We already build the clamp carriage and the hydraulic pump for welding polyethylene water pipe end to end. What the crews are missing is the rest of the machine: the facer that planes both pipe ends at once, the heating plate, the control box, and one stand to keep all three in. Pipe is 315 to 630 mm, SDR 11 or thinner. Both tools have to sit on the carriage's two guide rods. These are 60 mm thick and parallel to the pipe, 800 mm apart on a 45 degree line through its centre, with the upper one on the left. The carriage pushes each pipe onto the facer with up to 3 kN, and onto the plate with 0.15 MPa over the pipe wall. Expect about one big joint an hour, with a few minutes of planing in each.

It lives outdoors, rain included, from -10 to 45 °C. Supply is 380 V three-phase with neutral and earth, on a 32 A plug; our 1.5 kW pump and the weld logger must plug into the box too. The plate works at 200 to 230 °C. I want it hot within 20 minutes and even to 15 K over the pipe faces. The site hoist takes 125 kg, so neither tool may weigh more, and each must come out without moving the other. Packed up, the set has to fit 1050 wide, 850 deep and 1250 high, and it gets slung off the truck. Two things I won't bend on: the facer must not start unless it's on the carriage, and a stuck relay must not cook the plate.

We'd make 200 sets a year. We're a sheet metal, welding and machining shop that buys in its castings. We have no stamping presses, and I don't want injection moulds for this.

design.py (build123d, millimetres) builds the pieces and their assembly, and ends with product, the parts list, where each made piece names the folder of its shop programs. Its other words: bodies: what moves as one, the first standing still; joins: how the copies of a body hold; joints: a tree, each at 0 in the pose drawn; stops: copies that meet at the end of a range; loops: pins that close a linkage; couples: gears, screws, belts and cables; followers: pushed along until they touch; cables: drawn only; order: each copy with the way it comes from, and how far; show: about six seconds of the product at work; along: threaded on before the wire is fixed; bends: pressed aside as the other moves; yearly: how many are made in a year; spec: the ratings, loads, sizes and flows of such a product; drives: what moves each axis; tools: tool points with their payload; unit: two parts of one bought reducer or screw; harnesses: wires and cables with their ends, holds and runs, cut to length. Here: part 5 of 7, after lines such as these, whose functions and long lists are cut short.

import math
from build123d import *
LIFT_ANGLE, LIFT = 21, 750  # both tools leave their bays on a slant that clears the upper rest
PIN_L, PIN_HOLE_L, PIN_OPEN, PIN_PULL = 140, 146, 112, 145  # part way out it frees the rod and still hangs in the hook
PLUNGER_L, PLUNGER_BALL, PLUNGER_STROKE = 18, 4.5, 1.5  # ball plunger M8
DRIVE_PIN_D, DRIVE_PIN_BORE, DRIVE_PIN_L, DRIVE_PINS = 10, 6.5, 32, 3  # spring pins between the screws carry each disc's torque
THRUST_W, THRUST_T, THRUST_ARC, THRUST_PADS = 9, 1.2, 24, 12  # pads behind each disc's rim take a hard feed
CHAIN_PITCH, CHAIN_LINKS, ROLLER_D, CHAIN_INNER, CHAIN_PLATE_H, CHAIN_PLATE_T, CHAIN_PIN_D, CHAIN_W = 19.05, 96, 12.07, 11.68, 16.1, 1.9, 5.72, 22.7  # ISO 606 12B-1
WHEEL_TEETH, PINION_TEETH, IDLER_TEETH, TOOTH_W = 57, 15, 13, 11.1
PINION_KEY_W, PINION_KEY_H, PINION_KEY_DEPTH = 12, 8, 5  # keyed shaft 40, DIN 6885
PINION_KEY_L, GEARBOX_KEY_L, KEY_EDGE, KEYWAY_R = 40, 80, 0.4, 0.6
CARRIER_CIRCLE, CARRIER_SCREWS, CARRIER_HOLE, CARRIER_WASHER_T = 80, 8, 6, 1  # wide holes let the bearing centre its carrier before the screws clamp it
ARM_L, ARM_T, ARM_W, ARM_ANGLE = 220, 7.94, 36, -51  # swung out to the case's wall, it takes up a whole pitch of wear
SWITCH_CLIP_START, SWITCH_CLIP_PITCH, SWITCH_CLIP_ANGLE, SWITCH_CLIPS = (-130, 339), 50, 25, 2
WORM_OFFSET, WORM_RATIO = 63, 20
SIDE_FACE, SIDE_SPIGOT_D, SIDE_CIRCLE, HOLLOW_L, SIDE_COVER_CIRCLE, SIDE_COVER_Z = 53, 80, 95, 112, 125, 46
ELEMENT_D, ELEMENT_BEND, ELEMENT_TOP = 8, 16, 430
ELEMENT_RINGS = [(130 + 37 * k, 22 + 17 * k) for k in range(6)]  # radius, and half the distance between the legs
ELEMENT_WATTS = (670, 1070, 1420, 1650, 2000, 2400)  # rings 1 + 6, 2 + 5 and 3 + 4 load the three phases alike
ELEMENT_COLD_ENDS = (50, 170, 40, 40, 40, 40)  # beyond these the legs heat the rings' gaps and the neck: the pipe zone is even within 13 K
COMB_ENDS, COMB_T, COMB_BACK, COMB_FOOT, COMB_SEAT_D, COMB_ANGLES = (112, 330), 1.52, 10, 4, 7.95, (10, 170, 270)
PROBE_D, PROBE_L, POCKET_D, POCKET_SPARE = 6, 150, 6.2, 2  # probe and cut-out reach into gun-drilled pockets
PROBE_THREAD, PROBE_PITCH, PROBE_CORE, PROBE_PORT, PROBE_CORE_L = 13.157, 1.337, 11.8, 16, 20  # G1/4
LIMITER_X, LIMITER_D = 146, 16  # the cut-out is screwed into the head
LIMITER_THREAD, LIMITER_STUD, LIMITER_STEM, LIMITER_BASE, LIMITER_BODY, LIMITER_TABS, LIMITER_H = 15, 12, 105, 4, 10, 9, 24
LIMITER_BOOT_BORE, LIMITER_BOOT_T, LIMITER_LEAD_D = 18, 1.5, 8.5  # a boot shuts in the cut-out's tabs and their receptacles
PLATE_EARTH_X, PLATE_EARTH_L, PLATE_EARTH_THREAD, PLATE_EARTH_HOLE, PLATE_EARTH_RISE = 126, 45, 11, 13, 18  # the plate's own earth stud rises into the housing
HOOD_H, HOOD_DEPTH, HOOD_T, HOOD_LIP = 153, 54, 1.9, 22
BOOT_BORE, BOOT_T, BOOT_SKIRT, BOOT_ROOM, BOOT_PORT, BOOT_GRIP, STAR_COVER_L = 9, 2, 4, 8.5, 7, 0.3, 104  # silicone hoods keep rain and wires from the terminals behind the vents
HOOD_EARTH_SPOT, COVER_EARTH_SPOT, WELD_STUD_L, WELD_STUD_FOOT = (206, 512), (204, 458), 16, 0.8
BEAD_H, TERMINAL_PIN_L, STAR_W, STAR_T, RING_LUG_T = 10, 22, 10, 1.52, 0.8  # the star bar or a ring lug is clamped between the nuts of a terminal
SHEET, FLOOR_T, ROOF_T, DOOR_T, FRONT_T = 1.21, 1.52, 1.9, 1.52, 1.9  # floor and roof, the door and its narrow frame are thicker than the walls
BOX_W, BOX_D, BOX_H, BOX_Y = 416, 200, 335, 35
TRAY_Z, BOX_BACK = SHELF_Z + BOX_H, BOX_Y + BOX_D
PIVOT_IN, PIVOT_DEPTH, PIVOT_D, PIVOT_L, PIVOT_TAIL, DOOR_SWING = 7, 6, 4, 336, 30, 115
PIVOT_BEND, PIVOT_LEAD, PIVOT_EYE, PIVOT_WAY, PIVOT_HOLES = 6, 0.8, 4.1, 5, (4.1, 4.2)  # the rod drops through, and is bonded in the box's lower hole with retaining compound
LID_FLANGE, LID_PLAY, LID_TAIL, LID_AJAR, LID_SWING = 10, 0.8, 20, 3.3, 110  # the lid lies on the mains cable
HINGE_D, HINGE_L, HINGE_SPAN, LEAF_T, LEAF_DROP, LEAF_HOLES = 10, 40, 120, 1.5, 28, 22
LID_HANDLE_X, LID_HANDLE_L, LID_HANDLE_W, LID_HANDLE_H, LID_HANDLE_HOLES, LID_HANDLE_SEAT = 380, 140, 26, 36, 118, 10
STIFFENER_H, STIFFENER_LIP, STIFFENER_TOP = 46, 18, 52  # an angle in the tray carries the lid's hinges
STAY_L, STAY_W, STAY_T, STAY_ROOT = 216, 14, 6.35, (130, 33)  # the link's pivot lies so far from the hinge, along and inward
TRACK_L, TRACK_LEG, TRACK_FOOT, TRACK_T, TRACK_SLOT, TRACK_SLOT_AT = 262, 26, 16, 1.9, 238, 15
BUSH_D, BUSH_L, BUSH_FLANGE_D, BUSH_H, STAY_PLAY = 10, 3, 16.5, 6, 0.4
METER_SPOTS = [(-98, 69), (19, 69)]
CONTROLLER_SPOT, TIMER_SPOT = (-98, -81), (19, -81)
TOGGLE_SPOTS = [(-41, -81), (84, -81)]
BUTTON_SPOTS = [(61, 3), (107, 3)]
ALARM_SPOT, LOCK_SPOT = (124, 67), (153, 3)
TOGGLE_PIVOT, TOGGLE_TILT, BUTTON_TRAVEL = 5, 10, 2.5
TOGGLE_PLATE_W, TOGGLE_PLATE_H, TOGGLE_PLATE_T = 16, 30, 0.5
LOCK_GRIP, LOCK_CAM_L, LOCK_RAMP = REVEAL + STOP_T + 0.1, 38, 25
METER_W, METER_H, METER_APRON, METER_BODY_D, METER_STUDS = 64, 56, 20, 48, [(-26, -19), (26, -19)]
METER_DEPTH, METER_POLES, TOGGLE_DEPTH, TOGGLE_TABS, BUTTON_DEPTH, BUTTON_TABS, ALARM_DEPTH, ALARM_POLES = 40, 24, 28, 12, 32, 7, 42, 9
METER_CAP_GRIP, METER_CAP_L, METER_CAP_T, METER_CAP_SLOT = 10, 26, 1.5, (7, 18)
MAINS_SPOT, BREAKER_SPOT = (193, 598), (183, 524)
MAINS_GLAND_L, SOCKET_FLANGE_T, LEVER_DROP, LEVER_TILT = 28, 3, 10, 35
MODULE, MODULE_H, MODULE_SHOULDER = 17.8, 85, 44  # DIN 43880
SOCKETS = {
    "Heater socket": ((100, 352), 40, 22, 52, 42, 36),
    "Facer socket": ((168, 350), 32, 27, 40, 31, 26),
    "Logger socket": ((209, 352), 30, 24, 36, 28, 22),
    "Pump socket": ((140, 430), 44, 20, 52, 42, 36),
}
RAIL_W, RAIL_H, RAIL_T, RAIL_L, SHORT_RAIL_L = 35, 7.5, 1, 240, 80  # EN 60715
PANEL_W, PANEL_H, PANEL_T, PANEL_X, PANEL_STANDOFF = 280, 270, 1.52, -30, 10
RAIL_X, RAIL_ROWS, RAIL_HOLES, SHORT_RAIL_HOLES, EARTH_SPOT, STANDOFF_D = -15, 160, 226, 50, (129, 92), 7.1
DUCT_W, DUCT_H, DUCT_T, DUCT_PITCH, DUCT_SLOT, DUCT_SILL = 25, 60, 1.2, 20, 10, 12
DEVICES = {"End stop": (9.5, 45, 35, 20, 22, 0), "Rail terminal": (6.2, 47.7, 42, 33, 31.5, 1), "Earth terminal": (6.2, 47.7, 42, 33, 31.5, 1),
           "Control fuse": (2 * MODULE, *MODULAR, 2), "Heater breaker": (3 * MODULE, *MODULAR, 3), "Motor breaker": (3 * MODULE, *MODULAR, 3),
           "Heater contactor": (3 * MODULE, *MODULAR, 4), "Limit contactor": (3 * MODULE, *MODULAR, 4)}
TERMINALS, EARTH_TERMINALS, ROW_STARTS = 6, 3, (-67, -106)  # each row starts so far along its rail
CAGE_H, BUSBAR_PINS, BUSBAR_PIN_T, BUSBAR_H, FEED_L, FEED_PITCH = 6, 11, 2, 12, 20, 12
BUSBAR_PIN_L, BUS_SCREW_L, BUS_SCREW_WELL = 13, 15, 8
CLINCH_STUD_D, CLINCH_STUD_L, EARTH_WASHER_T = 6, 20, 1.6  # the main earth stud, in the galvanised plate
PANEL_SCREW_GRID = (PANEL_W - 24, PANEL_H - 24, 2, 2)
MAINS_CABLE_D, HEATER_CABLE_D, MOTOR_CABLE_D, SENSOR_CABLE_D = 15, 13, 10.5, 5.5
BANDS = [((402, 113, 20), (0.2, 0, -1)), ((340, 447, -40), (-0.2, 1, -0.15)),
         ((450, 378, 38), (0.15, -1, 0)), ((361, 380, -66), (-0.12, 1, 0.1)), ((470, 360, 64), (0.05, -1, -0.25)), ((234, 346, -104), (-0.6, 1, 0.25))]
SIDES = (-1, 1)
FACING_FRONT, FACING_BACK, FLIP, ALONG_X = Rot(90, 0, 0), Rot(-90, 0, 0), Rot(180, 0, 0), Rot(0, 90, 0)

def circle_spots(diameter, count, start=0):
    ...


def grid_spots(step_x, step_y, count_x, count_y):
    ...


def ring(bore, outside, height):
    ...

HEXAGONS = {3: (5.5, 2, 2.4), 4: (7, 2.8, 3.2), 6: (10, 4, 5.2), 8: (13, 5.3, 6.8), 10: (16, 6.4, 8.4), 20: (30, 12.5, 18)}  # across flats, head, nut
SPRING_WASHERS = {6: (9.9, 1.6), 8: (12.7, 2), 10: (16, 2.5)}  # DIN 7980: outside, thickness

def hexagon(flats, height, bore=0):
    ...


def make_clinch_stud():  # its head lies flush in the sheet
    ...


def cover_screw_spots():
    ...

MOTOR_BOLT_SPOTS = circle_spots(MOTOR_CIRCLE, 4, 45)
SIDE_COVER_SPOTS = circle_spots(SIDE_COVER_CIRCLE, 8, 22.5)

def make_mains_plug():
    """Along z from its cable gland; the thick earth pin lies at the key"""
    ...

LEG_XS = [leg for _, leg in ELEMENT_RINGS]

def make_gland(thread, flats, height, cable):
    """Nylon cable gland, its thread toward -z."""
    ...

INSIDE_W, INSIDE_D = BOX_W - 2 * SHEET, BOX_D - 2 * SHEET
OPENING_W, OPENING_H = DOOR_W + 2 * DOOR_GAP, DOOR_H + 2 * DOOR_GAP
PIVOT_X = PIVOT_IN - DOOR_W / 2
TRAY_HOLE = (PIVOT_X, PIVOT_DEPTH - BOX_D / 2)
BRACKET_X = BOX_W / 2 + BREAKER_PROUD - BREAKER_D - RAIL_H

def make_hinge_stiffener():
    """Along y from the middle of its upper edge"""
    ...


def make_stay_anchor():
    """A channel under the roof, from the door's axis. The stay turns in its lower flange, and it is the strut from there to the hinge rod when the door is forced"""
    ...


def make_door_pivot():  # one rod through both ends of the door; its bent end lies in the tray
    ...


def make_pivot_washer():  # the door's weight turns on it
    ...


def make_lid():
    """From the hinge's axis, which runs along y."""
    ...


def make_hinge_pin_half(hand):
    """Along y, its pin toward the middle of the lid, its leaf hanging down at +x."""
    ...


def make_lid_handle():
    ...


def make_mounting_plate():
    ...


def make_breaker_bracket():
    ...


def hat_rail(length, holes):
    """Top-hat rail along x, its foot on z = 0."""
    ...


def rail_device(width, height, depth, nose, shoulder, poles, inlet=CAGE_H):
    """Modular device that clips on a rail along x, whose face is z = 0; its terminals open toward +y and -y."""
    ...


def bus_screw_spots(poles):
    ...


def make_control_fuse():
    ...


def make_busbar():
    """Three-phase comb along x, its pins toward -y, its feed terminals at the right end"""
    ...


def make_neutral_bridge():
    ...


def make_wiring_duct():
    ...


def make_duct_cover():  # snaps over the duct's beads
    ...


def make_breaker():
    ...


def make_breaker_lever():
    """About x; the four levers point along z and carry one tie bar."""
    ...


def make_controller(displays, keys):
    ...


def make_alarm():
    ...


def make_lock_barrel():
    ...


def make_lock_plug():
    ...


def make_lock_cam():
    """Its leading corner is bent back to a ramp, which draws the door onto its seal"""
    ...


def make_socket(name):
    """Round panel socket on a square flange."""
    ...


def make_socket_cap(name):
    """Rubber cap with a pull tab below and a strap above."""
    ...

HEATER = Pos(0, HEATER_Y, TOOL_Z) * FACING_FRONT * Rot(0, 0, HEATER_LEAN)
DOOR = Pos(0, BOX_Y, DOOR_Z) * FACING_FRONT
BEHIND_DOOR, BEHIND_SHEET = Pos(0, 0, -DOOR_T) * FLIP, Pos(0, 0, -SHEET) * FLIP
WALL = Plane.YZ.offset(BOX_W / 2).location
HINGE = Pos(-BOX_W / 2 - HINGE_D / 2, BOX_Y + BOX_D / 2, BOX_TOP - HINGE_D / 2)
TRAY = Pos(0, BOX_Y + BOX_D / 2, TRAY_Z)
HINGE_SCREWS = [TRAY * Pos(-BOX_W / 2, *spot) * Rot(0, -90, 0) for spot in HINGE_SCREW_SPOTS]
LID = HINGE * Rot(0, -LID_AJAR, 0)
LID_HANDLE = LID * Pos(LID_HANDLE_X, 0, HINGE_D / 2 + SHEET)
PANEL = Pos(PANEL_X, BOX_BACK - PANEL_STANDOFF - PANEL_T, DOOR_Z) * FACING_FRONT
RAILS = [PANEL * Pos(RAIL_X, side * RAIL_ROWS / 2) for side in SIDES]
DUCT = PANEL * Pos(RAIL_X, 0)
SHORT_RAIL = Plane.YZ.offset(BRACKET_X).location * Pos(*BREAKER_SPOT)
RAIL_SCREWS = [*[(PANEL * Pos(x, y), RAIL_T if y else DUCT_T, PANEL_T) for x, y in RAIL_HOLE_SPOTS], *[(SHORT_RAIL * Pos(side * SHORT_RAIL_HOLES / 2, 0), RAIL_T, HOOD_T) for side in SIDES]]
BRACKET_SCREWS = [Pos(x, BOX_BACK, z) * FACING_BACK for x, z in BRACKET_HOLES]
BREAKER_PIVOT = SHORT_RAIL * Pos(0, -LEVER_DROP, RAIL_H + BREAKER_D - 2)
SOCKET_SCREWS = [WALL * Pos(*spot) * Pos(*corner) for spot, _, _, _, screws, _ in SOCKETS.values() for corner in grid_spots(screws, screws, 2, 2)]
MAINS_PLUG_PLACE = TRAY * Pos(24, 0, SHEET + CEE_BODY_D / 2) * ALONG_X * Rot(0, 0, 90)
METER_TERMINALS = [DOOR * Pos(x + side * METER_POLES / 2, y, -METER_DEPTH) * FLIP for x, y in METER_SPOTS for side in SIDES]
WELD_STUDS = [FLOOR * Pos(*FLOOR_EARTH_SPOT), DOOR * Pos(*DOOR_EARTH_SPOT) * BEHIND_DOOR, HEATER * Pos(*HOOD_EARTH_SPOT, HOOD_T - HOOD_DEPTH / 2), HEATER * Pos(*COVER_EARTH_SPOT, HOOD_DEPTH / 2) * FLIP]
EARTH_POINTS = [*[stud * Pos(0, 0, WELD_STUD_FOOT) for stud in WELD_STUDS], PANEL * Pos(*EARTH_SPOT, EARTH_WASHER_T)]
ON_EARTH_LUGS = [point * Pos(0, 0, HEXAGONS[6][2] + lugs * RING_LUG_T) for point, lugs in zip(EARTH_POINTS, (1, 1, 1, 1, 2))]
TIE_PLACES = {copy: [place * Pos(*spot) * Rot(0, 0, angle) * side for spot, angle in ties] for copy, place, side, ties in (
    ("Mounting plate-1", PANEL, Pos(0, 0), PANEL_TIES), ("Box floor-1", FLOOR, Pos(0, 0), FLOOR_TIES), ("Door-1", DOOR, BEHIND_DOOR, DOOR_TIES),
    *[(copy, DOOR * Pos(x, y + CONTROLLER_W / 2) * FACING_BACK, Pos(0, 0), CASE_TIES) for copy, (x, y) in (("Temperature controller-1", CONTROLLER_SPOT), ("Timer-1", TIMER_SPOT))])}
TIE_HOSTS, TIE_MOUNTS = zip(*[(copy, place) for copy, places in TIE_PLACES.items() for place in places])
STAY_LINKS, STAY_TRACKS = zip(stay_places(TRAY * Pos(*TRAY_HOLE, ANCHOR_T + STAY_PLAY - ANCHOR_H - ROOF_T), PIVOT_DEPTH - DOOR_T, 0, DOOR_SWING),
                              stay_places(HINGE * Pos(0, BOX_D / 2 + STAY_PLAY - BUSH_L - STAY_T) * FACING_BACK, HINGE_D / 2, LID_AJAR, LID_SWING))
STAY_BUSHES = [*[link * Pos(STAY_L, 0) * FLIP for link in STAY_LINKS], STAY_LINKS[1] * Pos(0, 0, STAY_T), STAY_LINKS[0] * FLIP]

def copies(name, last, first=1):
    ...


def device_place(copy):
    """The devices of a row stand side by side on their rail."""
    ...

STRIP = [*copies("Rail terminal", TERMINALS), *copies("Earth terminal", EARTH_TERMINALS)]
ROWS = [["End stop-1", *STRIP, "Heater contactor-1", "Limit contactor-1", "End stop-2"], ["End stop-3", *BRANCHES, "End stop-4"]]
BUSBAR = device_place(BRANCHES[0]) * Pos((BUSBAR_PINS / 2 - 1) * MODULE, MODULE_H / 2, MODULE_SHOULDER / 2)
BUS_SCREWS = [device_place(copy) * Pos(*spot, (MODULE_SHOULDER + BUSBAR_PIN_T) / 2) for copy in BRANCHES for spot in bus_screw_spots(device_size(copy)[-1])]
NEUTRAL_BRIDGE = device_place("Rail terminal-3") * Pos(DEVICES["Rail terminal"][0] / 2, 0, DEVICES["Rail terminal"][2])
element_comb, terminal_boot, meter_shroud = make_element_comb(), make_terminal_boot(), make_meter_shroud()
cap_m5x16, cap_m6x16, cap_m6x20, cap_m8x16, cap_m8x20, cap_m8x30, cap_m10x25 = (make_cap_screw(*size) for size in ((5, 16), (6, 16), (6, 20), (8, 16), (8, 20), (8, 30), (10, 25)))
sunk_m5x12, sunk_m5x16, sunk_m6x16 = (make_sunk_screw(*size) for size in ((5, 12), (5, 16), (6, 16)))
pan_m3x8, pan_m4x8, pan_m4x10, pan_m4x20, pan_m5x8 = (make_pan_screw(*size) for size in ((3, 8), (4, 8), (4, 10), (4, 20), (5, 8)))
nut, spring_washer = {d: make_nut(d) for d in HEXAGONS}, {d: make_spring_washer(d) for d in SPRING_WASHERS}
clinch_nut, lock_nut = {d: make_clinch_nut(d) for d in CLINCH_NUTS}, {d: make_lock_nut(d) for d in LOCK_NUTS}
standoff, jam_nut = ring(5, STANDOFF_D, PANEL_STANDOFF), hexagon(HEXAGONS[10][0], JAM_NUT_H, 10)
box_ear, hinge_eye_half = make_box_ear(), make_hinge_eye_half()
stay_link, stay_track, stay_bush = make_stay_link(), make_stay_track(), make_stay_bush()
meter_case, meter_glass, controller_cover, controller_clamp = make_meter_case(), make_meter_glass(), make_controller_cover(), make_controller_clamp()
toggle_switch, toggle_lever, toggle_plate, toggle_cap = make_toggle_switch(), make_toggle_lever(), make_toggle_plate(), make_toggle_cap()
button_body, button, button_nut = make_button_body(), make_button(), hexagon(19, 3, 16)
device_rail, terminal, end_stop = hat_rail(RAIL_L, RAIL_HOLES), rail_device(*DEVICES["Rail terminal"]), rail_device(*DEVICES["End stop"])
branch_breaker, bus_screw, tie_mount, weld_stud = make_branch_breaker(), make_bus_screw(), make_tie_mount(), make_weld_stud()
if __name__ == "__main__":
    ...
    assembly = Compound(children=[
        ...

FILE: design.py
        Pos(PIVOT_X, BOX_Y + PIVOT_DEPTH, TRAY_Z + SHEET + PIVOT_BEND) * make_door_pivot(),  # Door pivot-1
        DOOR * Pos(PIVOT_X, -OPENING_H / 2, -PIVOT_DEPTH) * FACING_BACK * make_pivot_washer(),  # Pivot washer-1
        DOOR * Pos(*METER_SPOTS[0]) * meter_case,  # Voltmeter-1
        DOOR * Pos(*METER_SPOTS[0]) * meter_glass,  # Voltmeter window-1
        DOOR * Pos(*METER_SPOTS[1]) * meter_case,  # Ammeter-1
        DOOR * Pos(*METER_SPOTS[1]) * meter_glass,  # Ammeter window-1
        *[DOOR * Pos(*spot) * Pos(*stud) * BEHIND_DOOR * nut[3] for spot in METER_SPOTS for stud in METER_STUDS],  # Meter nut
        *[place * Pos(0, 0, z) * nut[4] for z in (0, HEXAGONS[4][2] + RING_LUG_T) for place in METER_TERMINALS],  # Meter terminal nut
        *[DOOR * Pos(*spot, METER_CAP_GRIP - METER_DEPTH) * meter_shroud for spot in METER_SPOTS],  # Meter shroud
        DOOR * Pos(*CONTROLLER_SPOT) * make_controller(2, (-14, -5, 5, 14)),  # Temperature controller-1
        DOOR * Pos(*TIMER_SPOT) * make_controller(1, (-14, 5, 14)),  # Timer-1
        DOOR * Pos(*CONTROLLER_SPOT) * controller_cover,  # Controller cover-1
        DOOR * Pos(*TIMER_SPOT) * controller_cover,  # Timer cover-1
        *[DOOR * Pos(*spot, -DOOR_T) * controller_clamp for spot in (CONTROLLER_SPOT, TIMER_SPOT)],  # Panel clip
        *[DOOR * Pos(*spot) * toggle_switch for spot in TOGGLE_SPOTS],  # Toggle switch
        *[DOOR * Pos(*spot, TOGGLE_PIVOT) * Rot(TOGGLE_TILT, 0, 0) * toggle_lever for spot in TOGGLE_SPOTS],  # Toggle lever
        *[DOOR * Pos(*spot) * toggle_plate for spot in TOGGLE_SPOTS],  # Legend plate
        *[DOOR * Pos(*spot, TOGGLE_PLATE_T) * toggle_cap for spot in TOGGLE_SPOTS],  # Toggle cap nut
        *[DOOR * Pos(*spot) * button_body for spot in BUTTON_SPOTS],  # Button body
        *[DOOR * Pos(*spot) * button for spot in BUTTON_SPOTS],  # Button
        *[DOOR * Pos(*spot) * BEHIND_DOOR * button_nut for spot in BUTTON_SPOTS],  # Button nut
        DOOR * Pos(*ALARM_SPOT) * make_alarm(),  # Alarm-1
        DOOR * Pos(*ALARM_SPOT) * BEHIND_DOOR * hexagon(27, 5, 22),  # Alarm nut-1
        DOOR * Pos(*LOCK_SPOT) * make_lock_barrel(),  # Lock barrel-1
        DOOR * Pos(*LOCK_SPOT) * make_lock_plug(),  # Lock plug-1
        DOOR * Pos(*LOCK_SPOT) * BEHIND_DOOR * hexagon(22, 3, 19),  # Lock nut-1
        DOOR * Pos(*LOCK_SPOT, -LOCK_GRIP) * make_lock_cam(),  # Lock cam-1
        DOOR * Pos(*LOCK_SPOT, -LOCK_GRIP - 2) * FLIP * pan_m5x8,  # Lock cam screw, thread lock-1
        LID * make_lid(),  # Lid-1
        HINGE * Pos(0, -HINGE_SPAN / 2) * make_hinge_pin_half(-1),  # Front hinge leaf-1
        HINGE * Pos(0, HINGE_SPAN / 2) * make_hinge_pin_half(1),  # Rear hinge leaf-1
        *[LID * Pos(0, side * HINGE_SPAN / 2) * Rot(0, -90, 0) * Rot(side * 90, 0, 0) * hinge_eye_half for side in SIDES],  # Hinge eye half
        *[place * Pos(0, 0, LEAF_T) * pan_m5x8 for place in HINGE_SCREWS],  # Hinge screw
        TRAY * Pos(-INSIDE_W / 2, 0, STIFFENER_TOP) * make_hinge_stiffener(),  # Hinge stiffener-1
        *[place * Pos(0, 0, -TRACK_T) * BEHIND_SHEET * clinch_nut[5] for place in HINGE_SCREWS],  # Hinge nut
        TRAY * Pos(*TRAY_HOLE, -ROOF_T) * make_stay_anchor(),  # Stay anchor-1
        *[place * stay_track for place in STAY_TRACKS],  # Stay track
        *[place * stay_link for place in STAY_LINKS],  # Stay link
        *[place * stay_bush for place in STAY_BUSHES],  # Stay bush
        *[place * Pos(0, 0, BUSH_H) * sunk_m5x12 for place in STAY_BUSHES],  # Stay screw, thread lock
        LID_HANDLE * make_lid_handle(),  # Lid handle-1
        *[LID_HANDLE * Pos(0, side * LID_HANDLE_HOLES / 2, LID_HANDLE_SEAT) * cap_m6x20 for side in SIDES],  # Lid handle screw
        *[LID_HANDLE * Pos(0, side * LID_HANDLE_HOLES / 2) * BEHIND_SHEET * lock_nut[6] for side in SIDES],  # Lid handle nut
        WALL * Pos(*MAINS_SPOT) * make_gland(25, 29, MAINS_GLAND_L, MAINS_CABLE_D),  # Mains gland-1
        WALL * Pos(*MAINS_SPOT) * BEHIND_SHEET * hexagon(32, 6, 25),  # Mains gland nut-1
        MAINS_PLUG_PLACE * make_mains_plug(),  # Mains plug-1
        WALL * Pos(*SOCKETS["Heater socket"][0]) * make_socket("Heater socket"),  # Heater socket-1
        WALL * Pos(*SOCKETS["Facer socket"][0]) * make_socket("Facer socket"),  # Facer socket-1
        WALL * Pos(*SOCKETS["Logger socket"][0]) * make_socket("Logger socket"),  # Logger socket-1
        WALL * Pos(*SOCKETS["Pump socket"][0]) * make_socket("Pump socket"),  # Pump socket-1
        WALL * Pos(*SOCKETS["Logger socket"][0], SOCKETS["Logger socket"][2]) * make_socket_cap("Logger socket"),  # Logger socket cap-1
        WALL * Pos(*SOCKETS["Pump socket"][0], SOCKETS["Pump socket"][2]) * make_socket_cap("Pump socket"),  # Pump socket cap-1
        *[place * Pos(0, 0, SOCKET_FLANGE_T) * pan_m3x8 for place in SOCKET_SCREWS],  # Socket screw
        *[place * BEHIND_SHEET * clinch_nut[3] for place in SOCKET_SCREWS],  # Socket nut
        Pos(BRACKET_X - HOOD_T, BOX_BACK - SHEET, BREAKER_SPOT[1]) * FLIP * make_breaker_bracket(),  # Breaker bracket-1
        SHORT_RAIL * hat_rail(SHORT_RAIL_L, SHORT_RAIL_HOLES),  # Breaker rail-1
        SHORT_RAIL * Pos(0, 0, RAIL_H) * make_breaker(),  # Breaker-1
        BREAKER_PIVOT * Rot(-LEVER_TILT, 0, 0) * make_breaker_lever(),  # Breaker lever-1
        PANEL * make_mounting_plate(),  # Mounting plate-1
        *[PANEL * Pos(*spot, -PANEL_T - PANEL_STANDOFF) * standoff for spot in grid_spots(*PANEL_SCREW_GRID)],  # Standoff
        *[PANEL * Pos(*spot) * pan_m5x8 for spot in grid_spots(*PANEL_SCREW_GRID)],  # Mounting plate screw
        *[rail * device_rail for rail in RAILS],  # Device rail
        DUCT * make_wiring_duct(),  # Wiring duct-1
        DUCT * Pos(0, 0, DUCT_H) * make_duct_cover(),  # Duct cover-1
        *[place * Pos(0, 0, held) * pan_m4x10 for place, held, _ in RAIL_SCREWS],  # Rail screw
        *[place * Pos(0, 0, -sheet) * FLIP * lock_nut[4] for place, _, sheet in RAIL_SCREWS],  # Rail nut
        *[place * pan_m5x8 for place in BRACKET_SCREWS],  # Bracket screw
        *[place * Pos(0, 0, -SHEET - HOOD_T) * FLIP * clinch_nut[5] for place in BRACKET_SCREWS],  # Bracket nut
        device_place("Heater contactor-1") * rail_device(*DEVICES["Heater contactor"]),  # Heater contactor-1
        device_place("Limit contactor-1") * rail_device(*DEVICES["Limit contactor"]),  # Limit contactor-1
        device_place("Heater breaker-1") * branch_breaker,  # Heater breaker-1
        *[device_place(copy) * branch_breaker for copy in copies("Motor breaker", 2)],  # Motor breaker
        device_place("Control fuse-1") * make_control_fuse(),  # Control fuse-1
        BUSBAR * make_busbar(),  # Busbar-1
        *[place * bus_screw for place in BUS_SCREWS],  # Clamp screw
        *[device_place(copy) * terminal for copy in STRIP[:TERMINALS]],  # Rail terminal
        *[device_place(copy) * terminal for copy in STRIP[TERMINALS:]],  # Earth terminal
        NEUTRAL_BRIDGE * make_neutral_bridge(),  # Neutral bridge-1
        *[device_place(copy) * end_stop for copy in copies("End stop", 4)],  # End stop
        *[place * tie_mount for place in TIE_MOUNTS],  # Tie mount
        PANEL * Pos(*EARTH_SPOT, -PANEL_T) * make_clinch_stud(),  # Earth stud-1

        PANEL * Pos(*EARTH_SPOT) * ring(6.4, 12, EARTH_WASHER_T),  # Earth washer-1
        *[place * weld_stud for place in WELD_STUDS],  # Earth weld stud
        *[place * nut[6] for place in [*EARTH_POINTS, *[lugs * Pos(0, 0, SPRING_WASHERS[6][1]) for lugs in ON_EARTH_LUGS]]],  # Earth nut
        *[place * spring_washer[6] for place in ON_EARTH_LUGS],  # Earth lock washer
    ])


def at(place, x=0, y=0, z=0):
    """A point of a module, in the product's frame."""
    return [round(v, 4) for v in (place * Pos(x, y, z)).position]


def way(place, x=0, y=0, z=0):
    """A direction or a move of a module, in the product's frame."""
    return [round(v, 6) for v in (place * Pos(x, y, z)).position - place.position]


def made(material, finish, *names):
    return {name: {"folder": name.lower().replace(" ", "_"), "material": material, "finish": finish} for name in names}


def unit(name, material, finish, grams, *threads):
    return {"bought": name, "material": material, "finish": finish, "grams": grams, **({"threads": list(threads)} if threads else {})}


def thread(male, d, pitch, start, end, place=Pos(0, 0)):
    return {"male": male, "d": d, "pitch": pitch, "from": at(place, z=start), "to": at(place, z=end)}


def put(names, toward, travel):
    return {"put": [names] if isinstance(names, str) else names, "from": toward, "travel": travel}


RED, BLACK, PALE = "#f01410 paint", "#171717 gloss paint", "#d9d5c5 paint"
WORM_BOX = "worm gearbox 063, ratio 20, bore 25, motor 90 B14, 166 N m"
INDUCTION_MOTOR = "IEC induction motor 90L B14, 1.5 kW, 1420 rpm, 380 V, square frame, with three through terminals"
IDLER_UNIT = "idler sprocket 12B-1, 13 teeth, on a sealed ball bearing, bore 16"
NO_VOLT_SWITCH = "enclosed no-volt start-stop switch, 3-pole, 400 V 8 A, coil 400 V with interlock loop and latching emergency stop 40, IP54"
BALL_PLUNGER = "ball plunger M8 x 18 with locking patch, socket, steel, 15 to 30 N"
LIMIT_SWITCH = "sealed limit switch 30 x 50 x 16 for 120 C, roller plunger, 1 NO, 400 V 3 A, with silicone cable"
CUT_OUT = f"stem thermal cut-out, opens at 250 C and stays open until switched off, 10 A 250 V, M8, stem {PROBE_D} x {LIMITER_STEM}, ceramic head, tabs 6.3"
VOLTMETER, AMMETER = "moving-iron voltmeter 64 x 56, 450 V", "moving-iron ammeter 64 x 56, 30 A direct"
CONTROLLER = "panel temperature controller 48 x 48, type K input, 230 V, relay output 3 A, with clear cover"
TIMER = "panel timer 48 x 48, two presets, 230 V, relay output 3 A, with clear cover"
TOGGLE, PUSH_BUTTON = "toggle switch, bush M12, on-off, 15 A 250 V", "metal push button, 16 hole, momentary, 3 A 250 V"
CAM_LOCK, MAIN_BREAKER, LID_HINGE = "cam lock 19 x 22.5", "residual-current circuit breaker (RCBO) 4-pole C25 30 mA 400 V, 4 modules", "barrel hinge 10 x 40, left and right, screw-on leaf, weld-on eye"
ELEMENTS = [f"Heating element {letter}" for letter in "ABCDEF"]
COMBS = copies("Element comb", len(COMB_ANGLES))
MOTOR_RPM, DISC_RATIO = 1420, WORM_RATIO * WHEEL_TEETH / PINION_TEETH
ABOVE, BELOW, FRONT, BACK, LEFT, RIGHT = [0, 0, 1], [0, 0, -1], [0, -1, 0], [0, 1, 0], [-1, 0, 0], [1, 0, 0]
LIFT_WAY = way(Rot(0, LIFT_ANGLE, 0), z=1)
HEATER_UP, HEATER_DOWN, HEATER_RIGHT, HEATER_LEFT = way(HEATER, y=1), way(HEATER, y=-1), way(HEATER, x=1), way(HEATER, x=-1)
MOTOR_PARTS = ["Motor frame-1", "Motor cowl-1", "Motor rating plate-1"]
COVER_SCREWS, THRUST_COPIES = copies("Cover screw, thread lock", len(cover_screw_spots())), copies("Thrust pad", 2 * THRUST_PADS)
CARRIER_NUTS, CARRIER_WASHERS, CARRIER_BOLTS = (copies(name, CARRIER_SCREWS) for name in ("Carrier nut", "Carrier washer", "Carrier screw, thread lock"))
METER_THREADS = [*[thread(True, 3, 0.5, 0, -10, Pos(*stud)) for stud in METER_STUDS], *[thread(True, 4, 0.7, 0, -12, Pos(side * METER_POLES / 2, 0, -METER_DEPTH)) for side in SIDES]]
BUS_THREADS = {poles: [thread(False, 5, 0.8, MODULE_SHOULDER - BUS_SCREW_WELL, MODULE_SHOULDER / 2, Pos(*spot)) for spot in bus_screw_spots(poles)] for poles in (2, 3)}

PIECES = {
    **made("mild steel S235", RED, "Runner", "Runner cap", "Cross rail", "Front upright", "Upright", "Short upright", "Front top rail", "Top rail",
           "Shelf rail", "Shelf side rail", "Upper rest", "Facer rest", "Heater rest", "Rest cheek", "Facer stop", "Lifting lug", "Pull handle"),
    **made("mild steel S235", "zinc steel", "Crush sleeve"),

    **made("aluminium A356", BLACK, "Facer housing"),
    **made("aluminium 5052-H32", BLACK, "Chain cover"),
    **made("aluminium 6061-T6", BLACK, "Bearing carrier"),
    **made("foam", "black foam", "Cover gasket"),  # nitrile sponge, self-adhesive
    **made("felt", "grey felt", "Felt ring"),
    **made("aluminium 6061-T6", "aluminium", "Front disc", "Rear disc"),
    **made("ductile iron", "steel", "Spindle"),
    **made("steel C45", "steel", "Chain wheel", "Drive sprocket", "Drive shaft"),
    **made("tool steel O1", "steel", "Blade"),
    **made("structural steel S355", "zinc steel", "Tensioner stud"),
    **made("mild steel S235", "blackened steel", "Tensioner washer", "End washer", "Sprocket spacer", "Bearing sleeve", "Bearing spacer"),
    **made("stainless steel 304", "stainless steel", "Blade shim", "Disc shim"),
    **made("stainless steel 420", "stainless steel", "Lock pin"),  # hardened: a blade that jams pulls it against the guide rod
    "Tensioner arm": {"folder": "tensioner_arm", "material": "structural steel S355", "finish": "zinc steel", "threads": [thread(False, 8, 1.25, -ARM_T, 0, Pos(ARM_L, 0))]},
    **made("steel C45", "blackened steel", "Idler pin"),
    **made("PTFE slideway liner", "#23292a plastic", "Thrust pad"),
    "Rear bearing outer ring": {"bought": "BEARING 6017"},  # 6017-2RS C3, sealed on both sides
    "Rear bearing inner ring": {"bought": "BEARING 6017"},
    "Main bearing outer ring": {"bought": "BEARING 6016"},  # 6016-2RS C3, sealed on both sides
    "Main bearing inner ring": {"bought": "BEARING 6016"},
    "Tail bearing outer ring": {"bought": "BEARING 6205"},  # 6205-2RS C3, sealed on both sides
    "Tail bearing inner ring": {"bought": "BEARING 6205"},
    "Chain": unit(f"roller chain 12B-1, simplex, {CHAIN_LINKS} pitches with connecting link", "steel", "blackened steel", 2200),
    "Idler sprocket": unit(IDLER_UNIT, "steel", "steel", 330),
    "Idler inner ring": unit(IDLER_UNIT, "steel", "steel", 35),
    "Sprocket key": unit(f"parallel key DIN 6885 B {PINION_KEY_W} x {PINION_KEY_H} x {PINION_KEY_L}", "steel C45", "steel", 30),
    "Drive pin": unit(f"slotted spring pin ISO 8752 {DRIVE_PIN_D} x {DRIVE_PIN_L}", "spring steel", "blackened steel", 11),
    "Gearbox key": unit(f"parallel key DIN 6885 A 8 x 7 x {GEARBOX_KEY_L}", "steel C45", "steel", 34),
    "Lanyard eye": unit("swaged eye terminal for 1.5 mm wire rope, hole 6.6", "stainless steel 304", "stainless steel", 8),
    "Gearbox case": unit(WORM_BOX, "aluminium", BLACK, 4300,
                         *[thread(False, 8, 1.25, side * SIDE_FACE, side * (SIDE_FACE - 15), Pos(*spot)) for spot in circle_spots(SIDE_CIRCLE, 8) for side in SIDES],
                         *[thread(False, 6, 1, SIDE_COVER_Z, SIDE_COVER_Z - 18, Pos(*spot)) for spot in SIDE_COVER_SPOTS]),
    "Gearbox wheel": unit(WORM_BOX, "cast iron and bronze", "steel", 1150),
    "Gearbox worm": unit(WORM_BOX, "case-hardening steel", "steel", 750),
    "Shaft cap": unit("shaft guard cap for worm box 063", "PA6", "black plastic", 35),
    "Motor frame": unit(INDUCTION_MOTOR, "aluminium", BLACK, 13200, *[thread(False, 8, 1.25, 0, 14, ALONG_X * Pos(*spot)) for spot in MOTOR_BOLT_SPOTS]),
    "Motor cowl": unit(INDUCTION_MOTOR, "mild steel", BLACK, 450),
    "Motor shaft": unit(INDUCTION_MOTOR, "steel C45", "steel", 1350),
    "Motor rating plate": unit(INDUCTION_MOTOR, "aluminium", "aluminium", 5),
    "Motor switch": unit(NO_VOLT_SWITCH, "PA6-GF30 V0", "black plastic", 280),
    "Emergency stop": unit(NO_VOLT_SWITCH, "PA6", "red plastic", 15),
    "Motor switch screw, thread lock": {"bought": "ISO7045 M4x8", "finish": "zinc steel"},
    "Facer plug": unit("round metal cable plug, shell 28, 4 poles, 25 A 500 V", "zinc", "#8a6a48 paint", 130),
    "Cable tie": unit("releasable cable tie 4.8 x 200", "PA6", "white plastic", 1.2),
    "Cover screw, thread lock": {"bought": "ISO10642 M5x16"},
    "Carrier screw, thread lock": {"bought": "ISO4762 M5x16", "finish": "zinc steel"},
    "Carrier washer": {"bought": "ISO7089 M5", "finish": "zinc steel"},
    "Carrier nut": {"bought": "CLINCH M5"},
    "Chain wheel screw, thread lock": {"bought": "ISO4762 M8x20"},
    "Disc screw, thread lock": {"bought": "ISO4762 M10x25"},
    "Blade screw, thread lock": {"bought": "ISO10642 M6x16"},
    "Idler screw, thread lock": {"bought": "ISO10642 M8x30"},
    "End screw": {"bought": "ISO4017 M8x20"},
    "End lock washer": unit("spring lock washer M8, DIN 7980", "zinc steel", "zinc steel", 1),
    "Support washer": unit("support washer DIN 988 S 25 x 35 x 2", "spring steel", "steel", 7.4),
    "Shaft circlip": {**unit("shaft circlip DIN 471 25 x 1.2, groove 23.9 x 1.3", "spring steel", "blackened steel", 1.8), "flexible": True},
    "Grease nipple": unit("cone-head grease fitting M8 x 1, 9 across flats", "zinc steel", "zinc steel", 4.4, thread(True, 8, 1, 0, -5.5)),
    "Ball plunger": unit(BALL_PLUNGER, "mild steel", "blackened steel", 5.4, thread(True, 8, 1.25, 0, -PLUNGER_L)),
    "Plunger ball": unit(BALL_PLUNGER, "hardened steel", "steel", 0.4),
    "Interlock switch": unit(LIMIT_SWITCH, "zinc", "black paint", 85),
    "Interlock plunger": unit(LIMIT_SWITCH, "stainless steel", "steel", 12),
    "Interlock screw, thread lock": {"bought": "ISO7045 M4x20", "finish": "zinc steel"},
    "Interlock clip": unit("silicone-lined stainless cable loop clip for 6 mm cable and a screw M4", "stainless steel 304", "stainless steel", 4),
    "Interlock clip screw, thread lock": {"bought": "ISO7045 M4x8", "finish": "zinc steel"},
    "Tensioner nut, thread lock": {"bought": "ISO4032 M20", "finish": "zinc steel"},
    "Lanyard screw": {"bought": "ISO7045 M6x12", "finish": "zinc steel"},
    "Side cover screw": {"bought": "ISO4762 M6x16", "finish": "zinc steel"},
    "Shaft cap screw, thread lock": {"bought": "ISO4762 M8x16", "finish": "zinc steel"},
    "Gearbox screw, thread lock": {"bought": "ISO4762 M8x30"},
    "Motor bolt, thread lock": {"bought": "ISO4017 M8x16", "finish": "zinc steel"},

    **made("aluminium A356", "#3a3736 paint", "Heating plate"),  # the finish is a PTFE coat
    **made("ceramic steatite", "white plastic", "Heat break"),
    **made("steel DC01", BLACK, "Terminal housing", "Terminal cover"),
    **made("mild steel S235", BLACK, "Handle bar", "Plate hanger"),
    **made("steel DC01", "nickel", "Star bar"),
    **made("steel DC01", "steel", "Element comb"),
    **{name: unit(f"tubular heating element 8 mm, ring {2 * radius}, for casting in, 220 V {watts} W, sealed cold ends of {cold}", "mild steel", "steel", round(1.6 * radius + 100),
                  *[thread(True, 4, 0.7, BEAD_H, TERMINAL_PIN_L, Pos(side * leg, ELEMENT_TOP) * FACING_BACK) for side in SIDES])
       for name, (radius, leg), watts, cold in zip(ELEMENTS, ELEMENT_RINGS, ELEMENT_WATTS, ELEMENT_COLD_ENDS)},
    "Temperature probe": unit(f"temperature probe K, {PROBE_D} x {PROBE_L}, G1/4, cable, 1000 C", "stainless steel", "stainless", 58, thread(True, PROBE_THREAD, PROBE_PITCH, 0, -12)),
    "Cut-out base": unit(CUT_OUT, "brass", "brass", 26, thread(True, 8, 1.25, 0, -LIMITER_STUD)),
    "Thermal cut-out": unit(CUT_OUT, "steatite", "white plastic", 5),
    "Hand grip": unit("flanged rubber hand grip, 25 x 150", "rubber", "black rubber", 175),
    "Bar end cap": unit("barbed rubber end cap for round tube 25.4 x 3.5", "rubber", "black rubber", 3.2),
    "Spiral gland": unit("cable gland M20 x 1.5 with spiral bend guard, cable 10 to 14 mm", "PA6", "black plastic", 24, thread(True, 20, 1.5, 0, -9)),
    "Sensor gland": unit("nylon cable gland M12 x 1.5, cable 3.5 to 7 mm", "PA6", "black plastic", 5, thread(True, 12, 1.5, 0, -9)),
    "Sensor gland nut": unit("gland locknut M12 x 1.5", "brass", "brass", 3.5, thread(False, 12, 1.5, 0, 3)),
    "Heater plug": unit("round metal cable plug, shell 40, 8 poles, 25 A 500 V", "zinc", "#6e4f30 paint", 210),
    "Cable band": unit("silicone binding sleeve 18 x 16", "silicone", "black rubber", 0.6),
    "Housing washer": {"bought": "ISO7089 M10"},
    "Housing spring washer": unit("spring lock washer M10, DIN 7980", "zinc steel", "zinc steel", 2.3),
    "Housing bolt": {"bought": "ISO4017 M10x80"},
    "Housing nut": {"bought": "ISO4032 M10"},
    "Housing jam nut": {"bought": "ISO4035 M10"},
    "Plate earth stud": {"bought": f"ROD M6x{PLATE_EARTH_L}"},
    "Plate earth nut": {"bought": "ISO4032 M6"},
    "Plate earth lock washer": unit("spring lock washer M6, DIN 7980", "zinc steel", "zinc steel", 0.6),
    "Terminal nut": {"bought": "ISO4032 M4"},
    "Terminal boot": unit("push-on silicone boot for an M4 stud, one port, 250 C", "silicone", "black rubber", 1.6),
    "Cut-out boot": unit(f"push-on silicone boot for a {LIMITER_D} head and a lead of {LIMITER_LEAD_D}, 250 C", "silicone", "black rubber", 4.1),
    "Star bar cover": unit(f"silicone U channel 14 x 18, 250 C, {STAR_COVER_L} long", "silicone", "black rubber", 12),
    "Clinch nut": {"bought": "CLINCH M5"},
    "Terminal cover screw": {"bought": "ISO7045 M5x8", "finish": "zinc steel"},

    **made("steel DC01", PALE, "Box shell", "Box front", "Box floor", "Box roof", "Cable tray", "Door stop", "Door", "Lid", "Box ear", "Hinge stiffener", "Stay anchor", "Stay track"),
    **made("free-cutting steel 11SMnPb30", "zinc steel", "Stay bush"),
    "Stay link": {"folder": "stay_link", "material": "mild steel S235", "finish": "zinc steel", "threads": [thread(False, 5, 0.8, 0, STAY_T, Pos(x, 0)) for x in (0, STAY_L)]},
    "Stay screw, thread lock": {"bought": "ISO10642 M5x12", "finish": "zinc steel"},
    **made("galvanised steel DX51D", "zinc steel", "Mounting plate", "Breaker bracket"),
    **made("stainless steel 420", "stainless steel", "Door pivot"),
    **made("foam", "black foam", "Door seal"),
    **made("brass C360", "brass", "Pivot washer"),
    "Voltmeter": unit(VOLTMETER, "ABS", "white plastic", 85, *METER_THREADS),
    "Voltmeter window": unit(VOLTMETER, "PC", "clear", 6),
    "Ammeter": unit(AMMETER, "ABS", "white plastic", 85, *METER_THREADS),
    "Ammeter window": unit(AMMETER, "PC", "clear", 6),
    "Meter shroud": unit("push-on terminal cover for a panel meter with a 48 barrel", "PC V0", "black plastic", 10),
    "Temperature controller": unit(CONTROLLER, "ABS", "black plastic", 115),
    "Controller cover": unit(CONTROLLER, "PC", "clear", 9),
    "Timer": unit(TIMER, "ABS", "black plastic", 115),
    "Timer cover": unit(TIMER, "PC", "clear", 9),
    "Panel clip": unit("panel mounting clip for 48 x 48 instruments", "ABS", "grey plastic", 6),
    "Toggle switch": unit(TOGGLE, "bakelite", "black plastic", 21, thread(True, 12, 1, 0, 10 - DOOR_T)),
    "Toggle lever": unit(TOGGLE, "brass", "black rubber", 4),
    "Legend plate": unit("on-off legend plate 16 x 30, hole 12", "aluminium", "aluminium", 0.5),
    "Toggle cap nut": unit("sealing cap nut M12 x 1 for a toggle", "PA6", "black plastic", 2, thread(False, 12, 1, 0, 11)),
    "Button body": unit(PUSH_BUTTON, "stainless steel 304", "stainless steel", 14, thread(True, 16, 1, 0, -15)),
    "Button": unit(PUSH_BUTTON, "stainless steel 304", "white plastic", 2.3),
    "Button nut": unit("panel nut M16 x 1", "brass", "nickel", 2.4, thread(False, 16, 1, 0, 3)),
    "Alarm": unit("flashing buzzer 22 mm, 230 V AC, red, screw terminals", "PC", "#8c1418 plastic", 18, thread(True, 22, 1.5, 0, -14)),
    "Alarm nut": unit("panel nut M22 x 1.5", "PA6", "black plastic", 2, thread(False, 22, 1.5, 0, 5)),
    "Lock barrel": unit(CAM_LOCK, "zinc", "chrome", 28, thread(True, 19, 1, 0, -20)),
    "Lock plug": unit(CAM_LOCK, "zinc", "chrome", 24, thread(False, 5, 0.8, -LOCK_GRIP - 1.8, 10 - LOCK_GRIP)),
    "Lock nut": unit("panel nut M19 x 1", "zinc steel", "zinc steel", 3, thread(False, 19, 1, 0, 3)),
    "Lock cam": unit("lock cam 38 with a ramp, square hole 8", "zinc steel", "zinc steel", 13),
    "Front hinge leaf": unit(LID_HINGE, "mild steel S235", PALE, 28),
    "Rear hinge leaf": unit(LID_HINGE, "mild steel S235", PALE, 28),
    "Hinge eye half": unit(LID_HINGE, "mild steel S235", PALE, 9),
    "Lid handle": unit(f"bridge handle, holes {LID_HANDLE_HOLES} apart", "PA6-GF30", "black plastic", 55),
    "Mains gland": unit("nylon cable gland M25 x 1.5, cable 9 to 17 mm", "PA6", "black plastic", 19, thread(True, 25, 1.5, 0, -9)),
    "Mains gland nut": unit("gland locknut M25 x 1.5", "PA6", "black plastic", 3, thread(False, 25, 1.5, 0, 6)),
    "Mains plug": unit("industrial plug IEC 60309, 32 A 400 V, 3P+N+E, 6 h, IP44", "PA6", "red plastic", 260),
    "Heater socket": unit("round metal flange socket, shell 40, 8 poles, 25 A 500 V", "zinc", "#6e4f30 paint", 120),
    "Facer socket": unit("round metal flange socket, shell 28, 4 poles, 25 A 500 V", "zinc", "zinc steel", 70),
    "Logger socket": unit("round flange socket, shell 24, 3 poles, 10 A 250 V", "PA6-GF30 V0", "black plastic", 30),
    "Pump socket": unit("round flange socket, shell 40, 4 poles, 16 A 500 V", "PA6-GF30 V0", "black plastic", 60),
    "Logger socket cap": unit("dust cap with strap, shell 24", "rubber", "black rubber", 5),
    "Pump socket cap": unit("dust cap with strap, shell 40", "rubber", "black rubber", 10),
    "Breaker": unit(MAIN_BREAKER, "PA6-GF30 V0", "white plastic", 400),
    "Breaker lever": unit(MAIN_BREAKER, "PA6-GF30 V0", "#1aa0e6 plastic", 10),
    "Breaker rail": unit(f"DIN rail 35 x 7.5, {SHORT_RAIL_L} long", "zinc steel", "zinc steel", 28),
    "Device rail": unit(f"DIN rail 35 x 7.5, {RAIL_L} long", "zinc steel", "zinc steel", 95),
    **{name: unit("modular contactor 3-pole 40 A, coil 230 V AC", "PA6-GF30 V0", "light grey plastic", 330) for name in ("Heater contactor", "Limit contactor")},
    "Heater breaker": unit("circuit breaker 3-pole C16 400 V", "PA6-GF30 V0", "white plastic", 300, *BUS_THREADS[3]),
    "Motor breaker": unit("modular motor protection breaker 3-pole, 2.5 to 4 A, 400 V", "PA6-GF30 V0", "light grey plastic", 260, *BUS_THREADS[3]),
    "Control fuse": unit("rail fuse holder 2-pole 10 x 38 with fuses 2 A 500 V", "PA6-GF30 V0", "light grey plastic", 130, *BUS_THREADS[2]),
    "Clamp screw": unit("captive screw M5, supplied in each pole of the modular devices", "zinc steel", "zinc steel", 2.6, thread(True, 5, 0.8, 0, BUS_SCREW_L)),
    "Busbar": unit(f"insulated three-phase comb busbar 10 mm2 63 A, {BUSBAR_PINS} pins, with feed terminal", "copper and PC-ABS V0", "light grey plastic", 105),
    "Rail terminal": unit("feed-through terminal 4 mm2 32 A for a 35 rail", "PA6-GF30 V0", "light grey plastic", 9),
    "Earth terminal": unit("earth terminal 4 mm2 for a 35 rail", "PA6-GF30 V0", "#8fbf26 plastic", 16),
    "Neutral bridge": unit("plug-in terminal bridge, 2 poles, pitch 6.2, 32 A", "copper and PA6", "blue plastic", 2),
    "End stop": unit("screw-clamp end stop for a 35 rail", "PA6", "grey plastic", 11),
    "Wiring duct": unit(f"slotted wiring duct {DUCT_W} x {DUCT_H}, {RAIL_L} long", "PVC", "grey plastic", 40),
    "Duct cover": unit(f"snap-on cover for a wiring duct {DUCT_W} wide, {RAIL_L} long", "PVC", "grey plastic", 16),
    "Tie mount": unit("self-adhesive tie mount 19 x 19", "PA6", "white plastic", 0.8),
    "Box washer": {"bought": "ISO7089 M8", "finish": "zinc steel"},
    "Box bolt": {"bought": "ISO4017 M8x50", "finish": "zinc steel"},
    "Box nut": {"bought": "ISO7040 M8"},
    "Meter nut": {"bought": "ISO4032 M3"},
    "Meter terminal nut": {"bought": "ISO4032 M4", "finish": "brass"},
    "Lock cam screw, thread lock": {"bought": "ISO7045 M5x8"},
    "Hinge screw": {"bought": "ISO7045 M5x8", "finish": "zinc steel"},
    "Hinge nut": {"bought": "CLINCH M5"},
    "Lid handle screw": {"bought": "ISO4762 M6x20"},
    "Lid handle nut": {"bought": "ISO7040 M6"},
    "Socket screw": {"bought": "ISO7045 M3x8"},
    "Socket nut": {"bought": "CLINCH M3"},
    "Standoff": {"bought": "STANDOFF M5x10"},
    "Mounting plate screw": {"bought": "ISO7045 M5x8"},
    "Rail screw": {"bought": "ISO7045 M4x10"},
    "Rail nut": {"bought": "ISO10511 M4"},
    "Bracket screw": {"bought": "ISO7045 M5x8", "finish": "zinc steel"},
    "Bracket nut": {"bought": "CLINCH M5"},
    "Earth stud": {"bought": "STUD M6x20"},
    "Earth washer": {"bought": "ISO7089 M6"},
    "Earth nut": {"bought": "ISO4032 M6"},
    "Earth weld stud": unit(f"weld stud ISO 13918 PT M6 x {WELD_STUD_L}, coppered", "mild steel S235", "copper", 3.5, thread(True, 6, 1, WELD_STUD_FOOT, WELD_STUD_L)),
    "Earth lock washer": unit("spring lock washer M6, DIN 7980", "zinc steel", "zinc steel", 0.6),
}

TIES_ON = {copy: [f"Tie mount-{k}" for k, under in enumerate(TIE_HOSTS, 1) if under == copy] for copy in TIE_PLACES}
TIES_ON_CASES = TIES_ON["Temperature controller-1"] + TIES_ON["Timer-1"]
BODIES = {
    "stand": ["Runner-1"],
    "facer": ["Facer housing-1", "Cover gasket-1", "Chain cover-1", *COVER_SCREWS, "Rear bearing outer ring-1", "Main bearing outer ring-1", *THRUST_COPIES, "Felt ring-1", "Chain-1",
              "Bearing carrier-1", "Tail bearing outer ring-1", *CARRIER_NUTS, *CARRIER_WASHERS, *CARRIER_BOLTS,
              "Tensioner stud-1", "Tensioner arm-1", "Tensioner washer-1", "Tensioner nut, thread lock-1", "Idler inner ring-1", "Idler pin-1", "Idler screw, thread lock-1", "Lanyard eye-1", "Lanyard screw-1",
              "Gearbox case-1", *copies("Side cover screw", 8), "Shaft cap-1", *copies("Shaft cap screw, thread lock", 4), *copies("Gearbox screw, thread lock", 8),
              *MOTOR_PARTS, *copies("Motor bolt, thread lock", 4), "Facer plug-1", "Cable tie-1", "Grease nipple-1", "Ball plunger-1", "Motor switch-1", "Emergency stop-1", *copies("Motor switch screw, thread lock", 4),
              "Interlock switch-1", *copies("Interlock screw, thread lock", 2), *copies("Interlock clip", SWITCH_CLIPS), *copies("Interlock clip screw, thread lock", SWITCH_CLIPS)],
    "discs": ["Spindle-1", "Rear bearing inner ring-1", "Main bearing inner ring-1", *copies("Drive pin", 2 * DRIVE_PINS), "Bearing sleeve-1", "Bearing spacer-1", "Chain wheel-1", *copies("Chain wheel screw, thread lock", 6),
              "Front disc-1", "Rear disc-1", *copies("Disc shim", 2), *copies("Disc screw, thread lock", 12), *copies("Blade shim", 2), *copies("Blade", 2), *copies("Blade screw, thread lock", 8)],
    "drive shaft": ["Drive shaft-1", "Drive sprocket-1", "Sprocket key-1", "Gearbox key-1", "Sprocket spacer-1", "Tail bearing inner ring-1",
                    "End washer-1", "End lock washer-1", "End screw-1", "Support washer-1", "Shaft circlip-1", "Gearbox wheel-1"],
    "motor rotor": ["Motor shaft-1", "Gearbox worm-1"],
    "idler": ["Idler sprocket-1"],
    "lock pin": ["Lock pin-1"],
    "pin detent": ["Plunger ball-1"],
    "interlock": ["Interlock plunger-1"],
    "heater": ["Heating plate-1", *[f"{name}-1" for name in ELEMENTS], "Temperature probe-1", *copies("Heat break", 2), *copies("Housing washer", 4),
               *copies("Housing spring washer", 2), *copies("Housing jam nut", 2), "Plate earth stud-1", *copies("Plate earth nut", 3), "Plate earth lock washer-1",
               *copies("Housing bolt", 2), *copies("Housing nut", 2), "Terminal housing-1", *copies("Plate hanger", 2), "Terminal cover-1", *copies("Clinch nut", 6), *copies("Terminal cover screw", 6),
               "Handle bar-1", *copies("Hand grip", 2), "Bar end cap-1", "Spiral gland-1", "Sensor gland-1", "Sensor gland nut-1", "Heater plug-1", *copies("Cable band", len(BANDS)),
               "Cut-out base-1", "Thermal cut-out-1", "Cut-out boot-1", "Star bar-1", *copies("Terminal nut", 24), "Earth weld stud-3", "Earth nut-3", "Earth nut-8", "Earth lock washer-3",
               "Earth weld stud-4", "Earth nut-4", "Earth nut-9", "Earth lock washer-4", *copies("Terminal boot", len(LEG_XS)), "Star bar cover-1", *COMBS],
    "door": ["Door-1", "Voltmeter-1", "Voltmeter window-1", "Ammeter-1", "Ammeter window-1", *copies("Meter nut", 4),
             "Temperature controller-1", "Controller cover-1", "Timer-1", "Timer cover-1", *copies("Panel clip", 2), *copies("Toggle switch", 2), *copies("Legend plate", 2), *copies("Toggle cap nut", 2),
             *copies("Button body", 2), *copies("Button nut", 2), "Alarm-1", "Alarm nut-1", "Lock barrel-1", "Lock nut-1",
             *copies("Meter terminal nut", 8), *copies("Meter shroud", 2), *TIES_ON["Door-1"], *TIES_ON_CASES, "Earth weld stud-2", "Earth nut-2", "Earth nut-7", "Earth lock washer-2", "Stay track-1"],
    "door stay": ["Stay link-1", "Stay bush-1", "Stay screw, thread lock-1", "Stay bush-4", "Stay screw, thread lock-4"],
    "door lock": ["Lock plug-1", "Lock cam-1", "Lock cam screw, thread lock-1"],
    "heating switch": ["Toggle lever-1"],
    "timer switch": ["Toggle lever-2"],
    "soak button": ["Button-1"],
    "cooling button": ["Button-2"],
    "breaker lever": ["Breaker lever-1"],
    "mains plug": ["Mains plug-1"],
    "lid": ["Lid-1", *copies("Hinge eye half", 2), "Lid handle-1", *copies("Lid handle screw", 2), *copies("Lid handle nut", 2), "Stay track-2"],
    "lid stay": ["Stay link-2", *copies("Stay bush", 3, 2), *copies("Stay screw, thread lock", 3, 2)],
}

# The stand is MIG welded, the box's seams, its roof all round and the handle bar TIG welded; floor, brackets and hangers are spot welded where they lap, earth studs stud welded
WELDS = [
    *[(f"Runner-{k}", other) for k in (1, 2) for other in ("Cross rail-1", "Cross rail-2", f"Runner cap-{k}", f"Runner cap-{k + 2}",
                                                          f"Upright-{k}", f"Upright-{k + 2}", f"Short upright-{k}")],
    *[(f"Front upright-{k}", other) for k in (1, 2) for other in ("Cross rail-1", "Front top rail-1", "Shelf rail-1", f"Shelf side rail-{k}", f"Lifting lug-{k}")],
    *[(f"Shelf side rail-{k}", other) for k in (1, 2) for other in ("Cross rail-3", "Shelf rail-2", "Shelf rail-3")],
    *[pair for k in (1, 2) for pair in ((f"Upright-{k}", "Top rail-1"), (f"Upright-{k}", "Cross rail-3"), (f"Upright-{k + 2}", "Top rail-2"), (f"Short upright-{k}", "Top rail-3"),
                                 ("Front top rail-1", f"Lifting lug-{k}"), (f"Upright-{k + 2}", f"Lifting lug-{k + 2}"), ("Top rail-2", f"Lifting lug-{k + 2}"))],
    *[("Upper rest-1", rail) for rail in copies("Top rail", 3)],
    *zip(copies("Rest cheek", 4), ["Upper rest-1"] * 2 + ["Heater rest-1"] * 2), *zip(copies("Facer stop", 4), ["Upper rest-1"] * 2 + ["Facer rest-1"] * 2),
    ("Facer rest-1", "Upright-2"), ("Facer rest-1", "Short upright-2"), ("Heater rest-1", "Short upright-2"), ("Heater rest-1", "Upright-4"),
    ("Pull handle-1", "Front top rail-1"), ("Tensioner stud-1", "Tensioner arm-1"), ("Handle bar-1", "Terminal housing-1"),
    *[(hanger, other) for hanger in copies("Plate hanger", 2) for other in ("Terminal housing-1", "Handle bar-1")],
    *[("Box shell-1", other) for other in ("Box front-1", "Box floor-1", "Box roof-1", *copies("Box ear", 2))], ("Cable tray-1", "Box roof-1"),
    *[("Box front-1", other) for other in ("Door stop-1", "Box floor-1", "Box roof-1")], ("Door stop-1", "Box shell-1"), ("Door stop-1", "Box roof-1"),
    *zip(copies("Earth weld stud", 4), ("Box floor-1", "Door-1", "Terminal housing-1", "Terminal cover-1")), *[("Lid-1", half) for half in copies("Hinge eye half", 2)],
    ("Hinge stiffener-1", "Cable tray-1"), ("Stay anchor-1", "Box roof-1"), ("Stay anchor-1", "Box front-1"), ("Stay track-1", "Door-1"), ("Stay track-2", "Lid-1"),
]

JOINS = [
    *[[a, b, "weld"] for a, b in WELDS],
    *[["Heating plate-1", f"{name}-1", "overmould"] for name in ELEMENTS],  # the plate is cast round its elements
    *[["Heating plate-1", comb, "overmould"] for comb in COMBS],
    *[[grip, "Handle bar-1", "press"] for grip in copies("Hand grip", 2)], ["Bar end cap-1", "Handle bar-1", "press"],
    *[[nut, "Terminal housing-1", "press"] for nut in copies("Clinch nut", 6)],
    *[[insert, "Box shell-1", "press"] for insert in copies("Standoff", 4) + copies("Socket nut", len(SOCKET_SCREWS))],
    *[[pad, "Facer housing-1" if k < THRUST_PADS else "Chain cover-1", "glue"] for k, pad in enumerate(THRUST_COPIES)],
    # The outer rings slide in wet with a releasable retaining compound, so that they neither rock nor creep when the aluminium is warm
    *[[copy, "Facer housing-1", "glue"] for copy in ("Rear bearing outer ring-1", "Main bearing outer ring-1")],
    *[[copy, "Spindle-1", "press"] for copy in ("Rear bearing inner ring-1", "Main bearing inner ring-1", *copies("Drive pin", 2 * DRIVE_PINS))],
    *[[nut, "Hinge stiffener-1", "press"] for nut in copies("Hinge nut", 4)], ["Earth stud-1", "Mounting plate-1", "press"],
    ["Tail bearing inner ring-1", "Drive shaft-1", "press"], *[[nut, "Chain cover-1", "press"] for nut in CARRIER_NUTS],
    ["Felt ring-1", "Chain cover-1", "glue"], ["Cover gasket-1", "Chain cover-1", "glue"], ["Door seal-1", "Door stop-1", "glue"],
    ["Panel clip-1", "Temperature controller-1", "clamp"], ["Panel clip-2", "Timer-1", "clamp"],
    ["Controller cover-1", "Temperature controller-1", "press"], ["Timer cover-1", "Timer-1", "press"],
    *[[boot, f"{name}-1", "press"] for boot, name in zip(copies("Terminal boot", len(LEG_XS)), ELEMENTS)], ["Star bar cover-1", "Star bar-1", "clamp"], ["Cut-out boot-1", "Thermal cut-out-1", "press"],
    ["Meter shroud-1", "Voltmeter-1", "press"], ["Meter shroud-2", "Ammeter-1", "press"],
    ["Logger socket cap-1", "Logger socket-1", "press"], ["Pump socket cap-1", "Pump socket-1", "press"],
    ["Door pivot-1", "Box front-1", "glue"],
    ["Breaker-1", "Breaker rail-1", "snap"], *[[nut, "Breaker bracket-1", "press"] for nut in copies("Bracket nut", 2)],
    *[[device, rail, "snap"] for rail, row in zip(copies("Device rail", 2), ROWS) for device in row],
    *[["Neutral bridge-1", terminal, "press"] for terminal in STRIP[2:4]], ["Duct cover-1", "Wiring duct-1", "snap"],
    *[[mount, copy, "glue"] for copy, mounts in TIES_ON.items() for mount in mounts],
]

FACER_OUT = {"lock pin": PIN_OPEN, "facer lift": LIFT}
LEAVES = {"door": DOOR_SWING, "lid": LID_SWING - LID_AJAR}
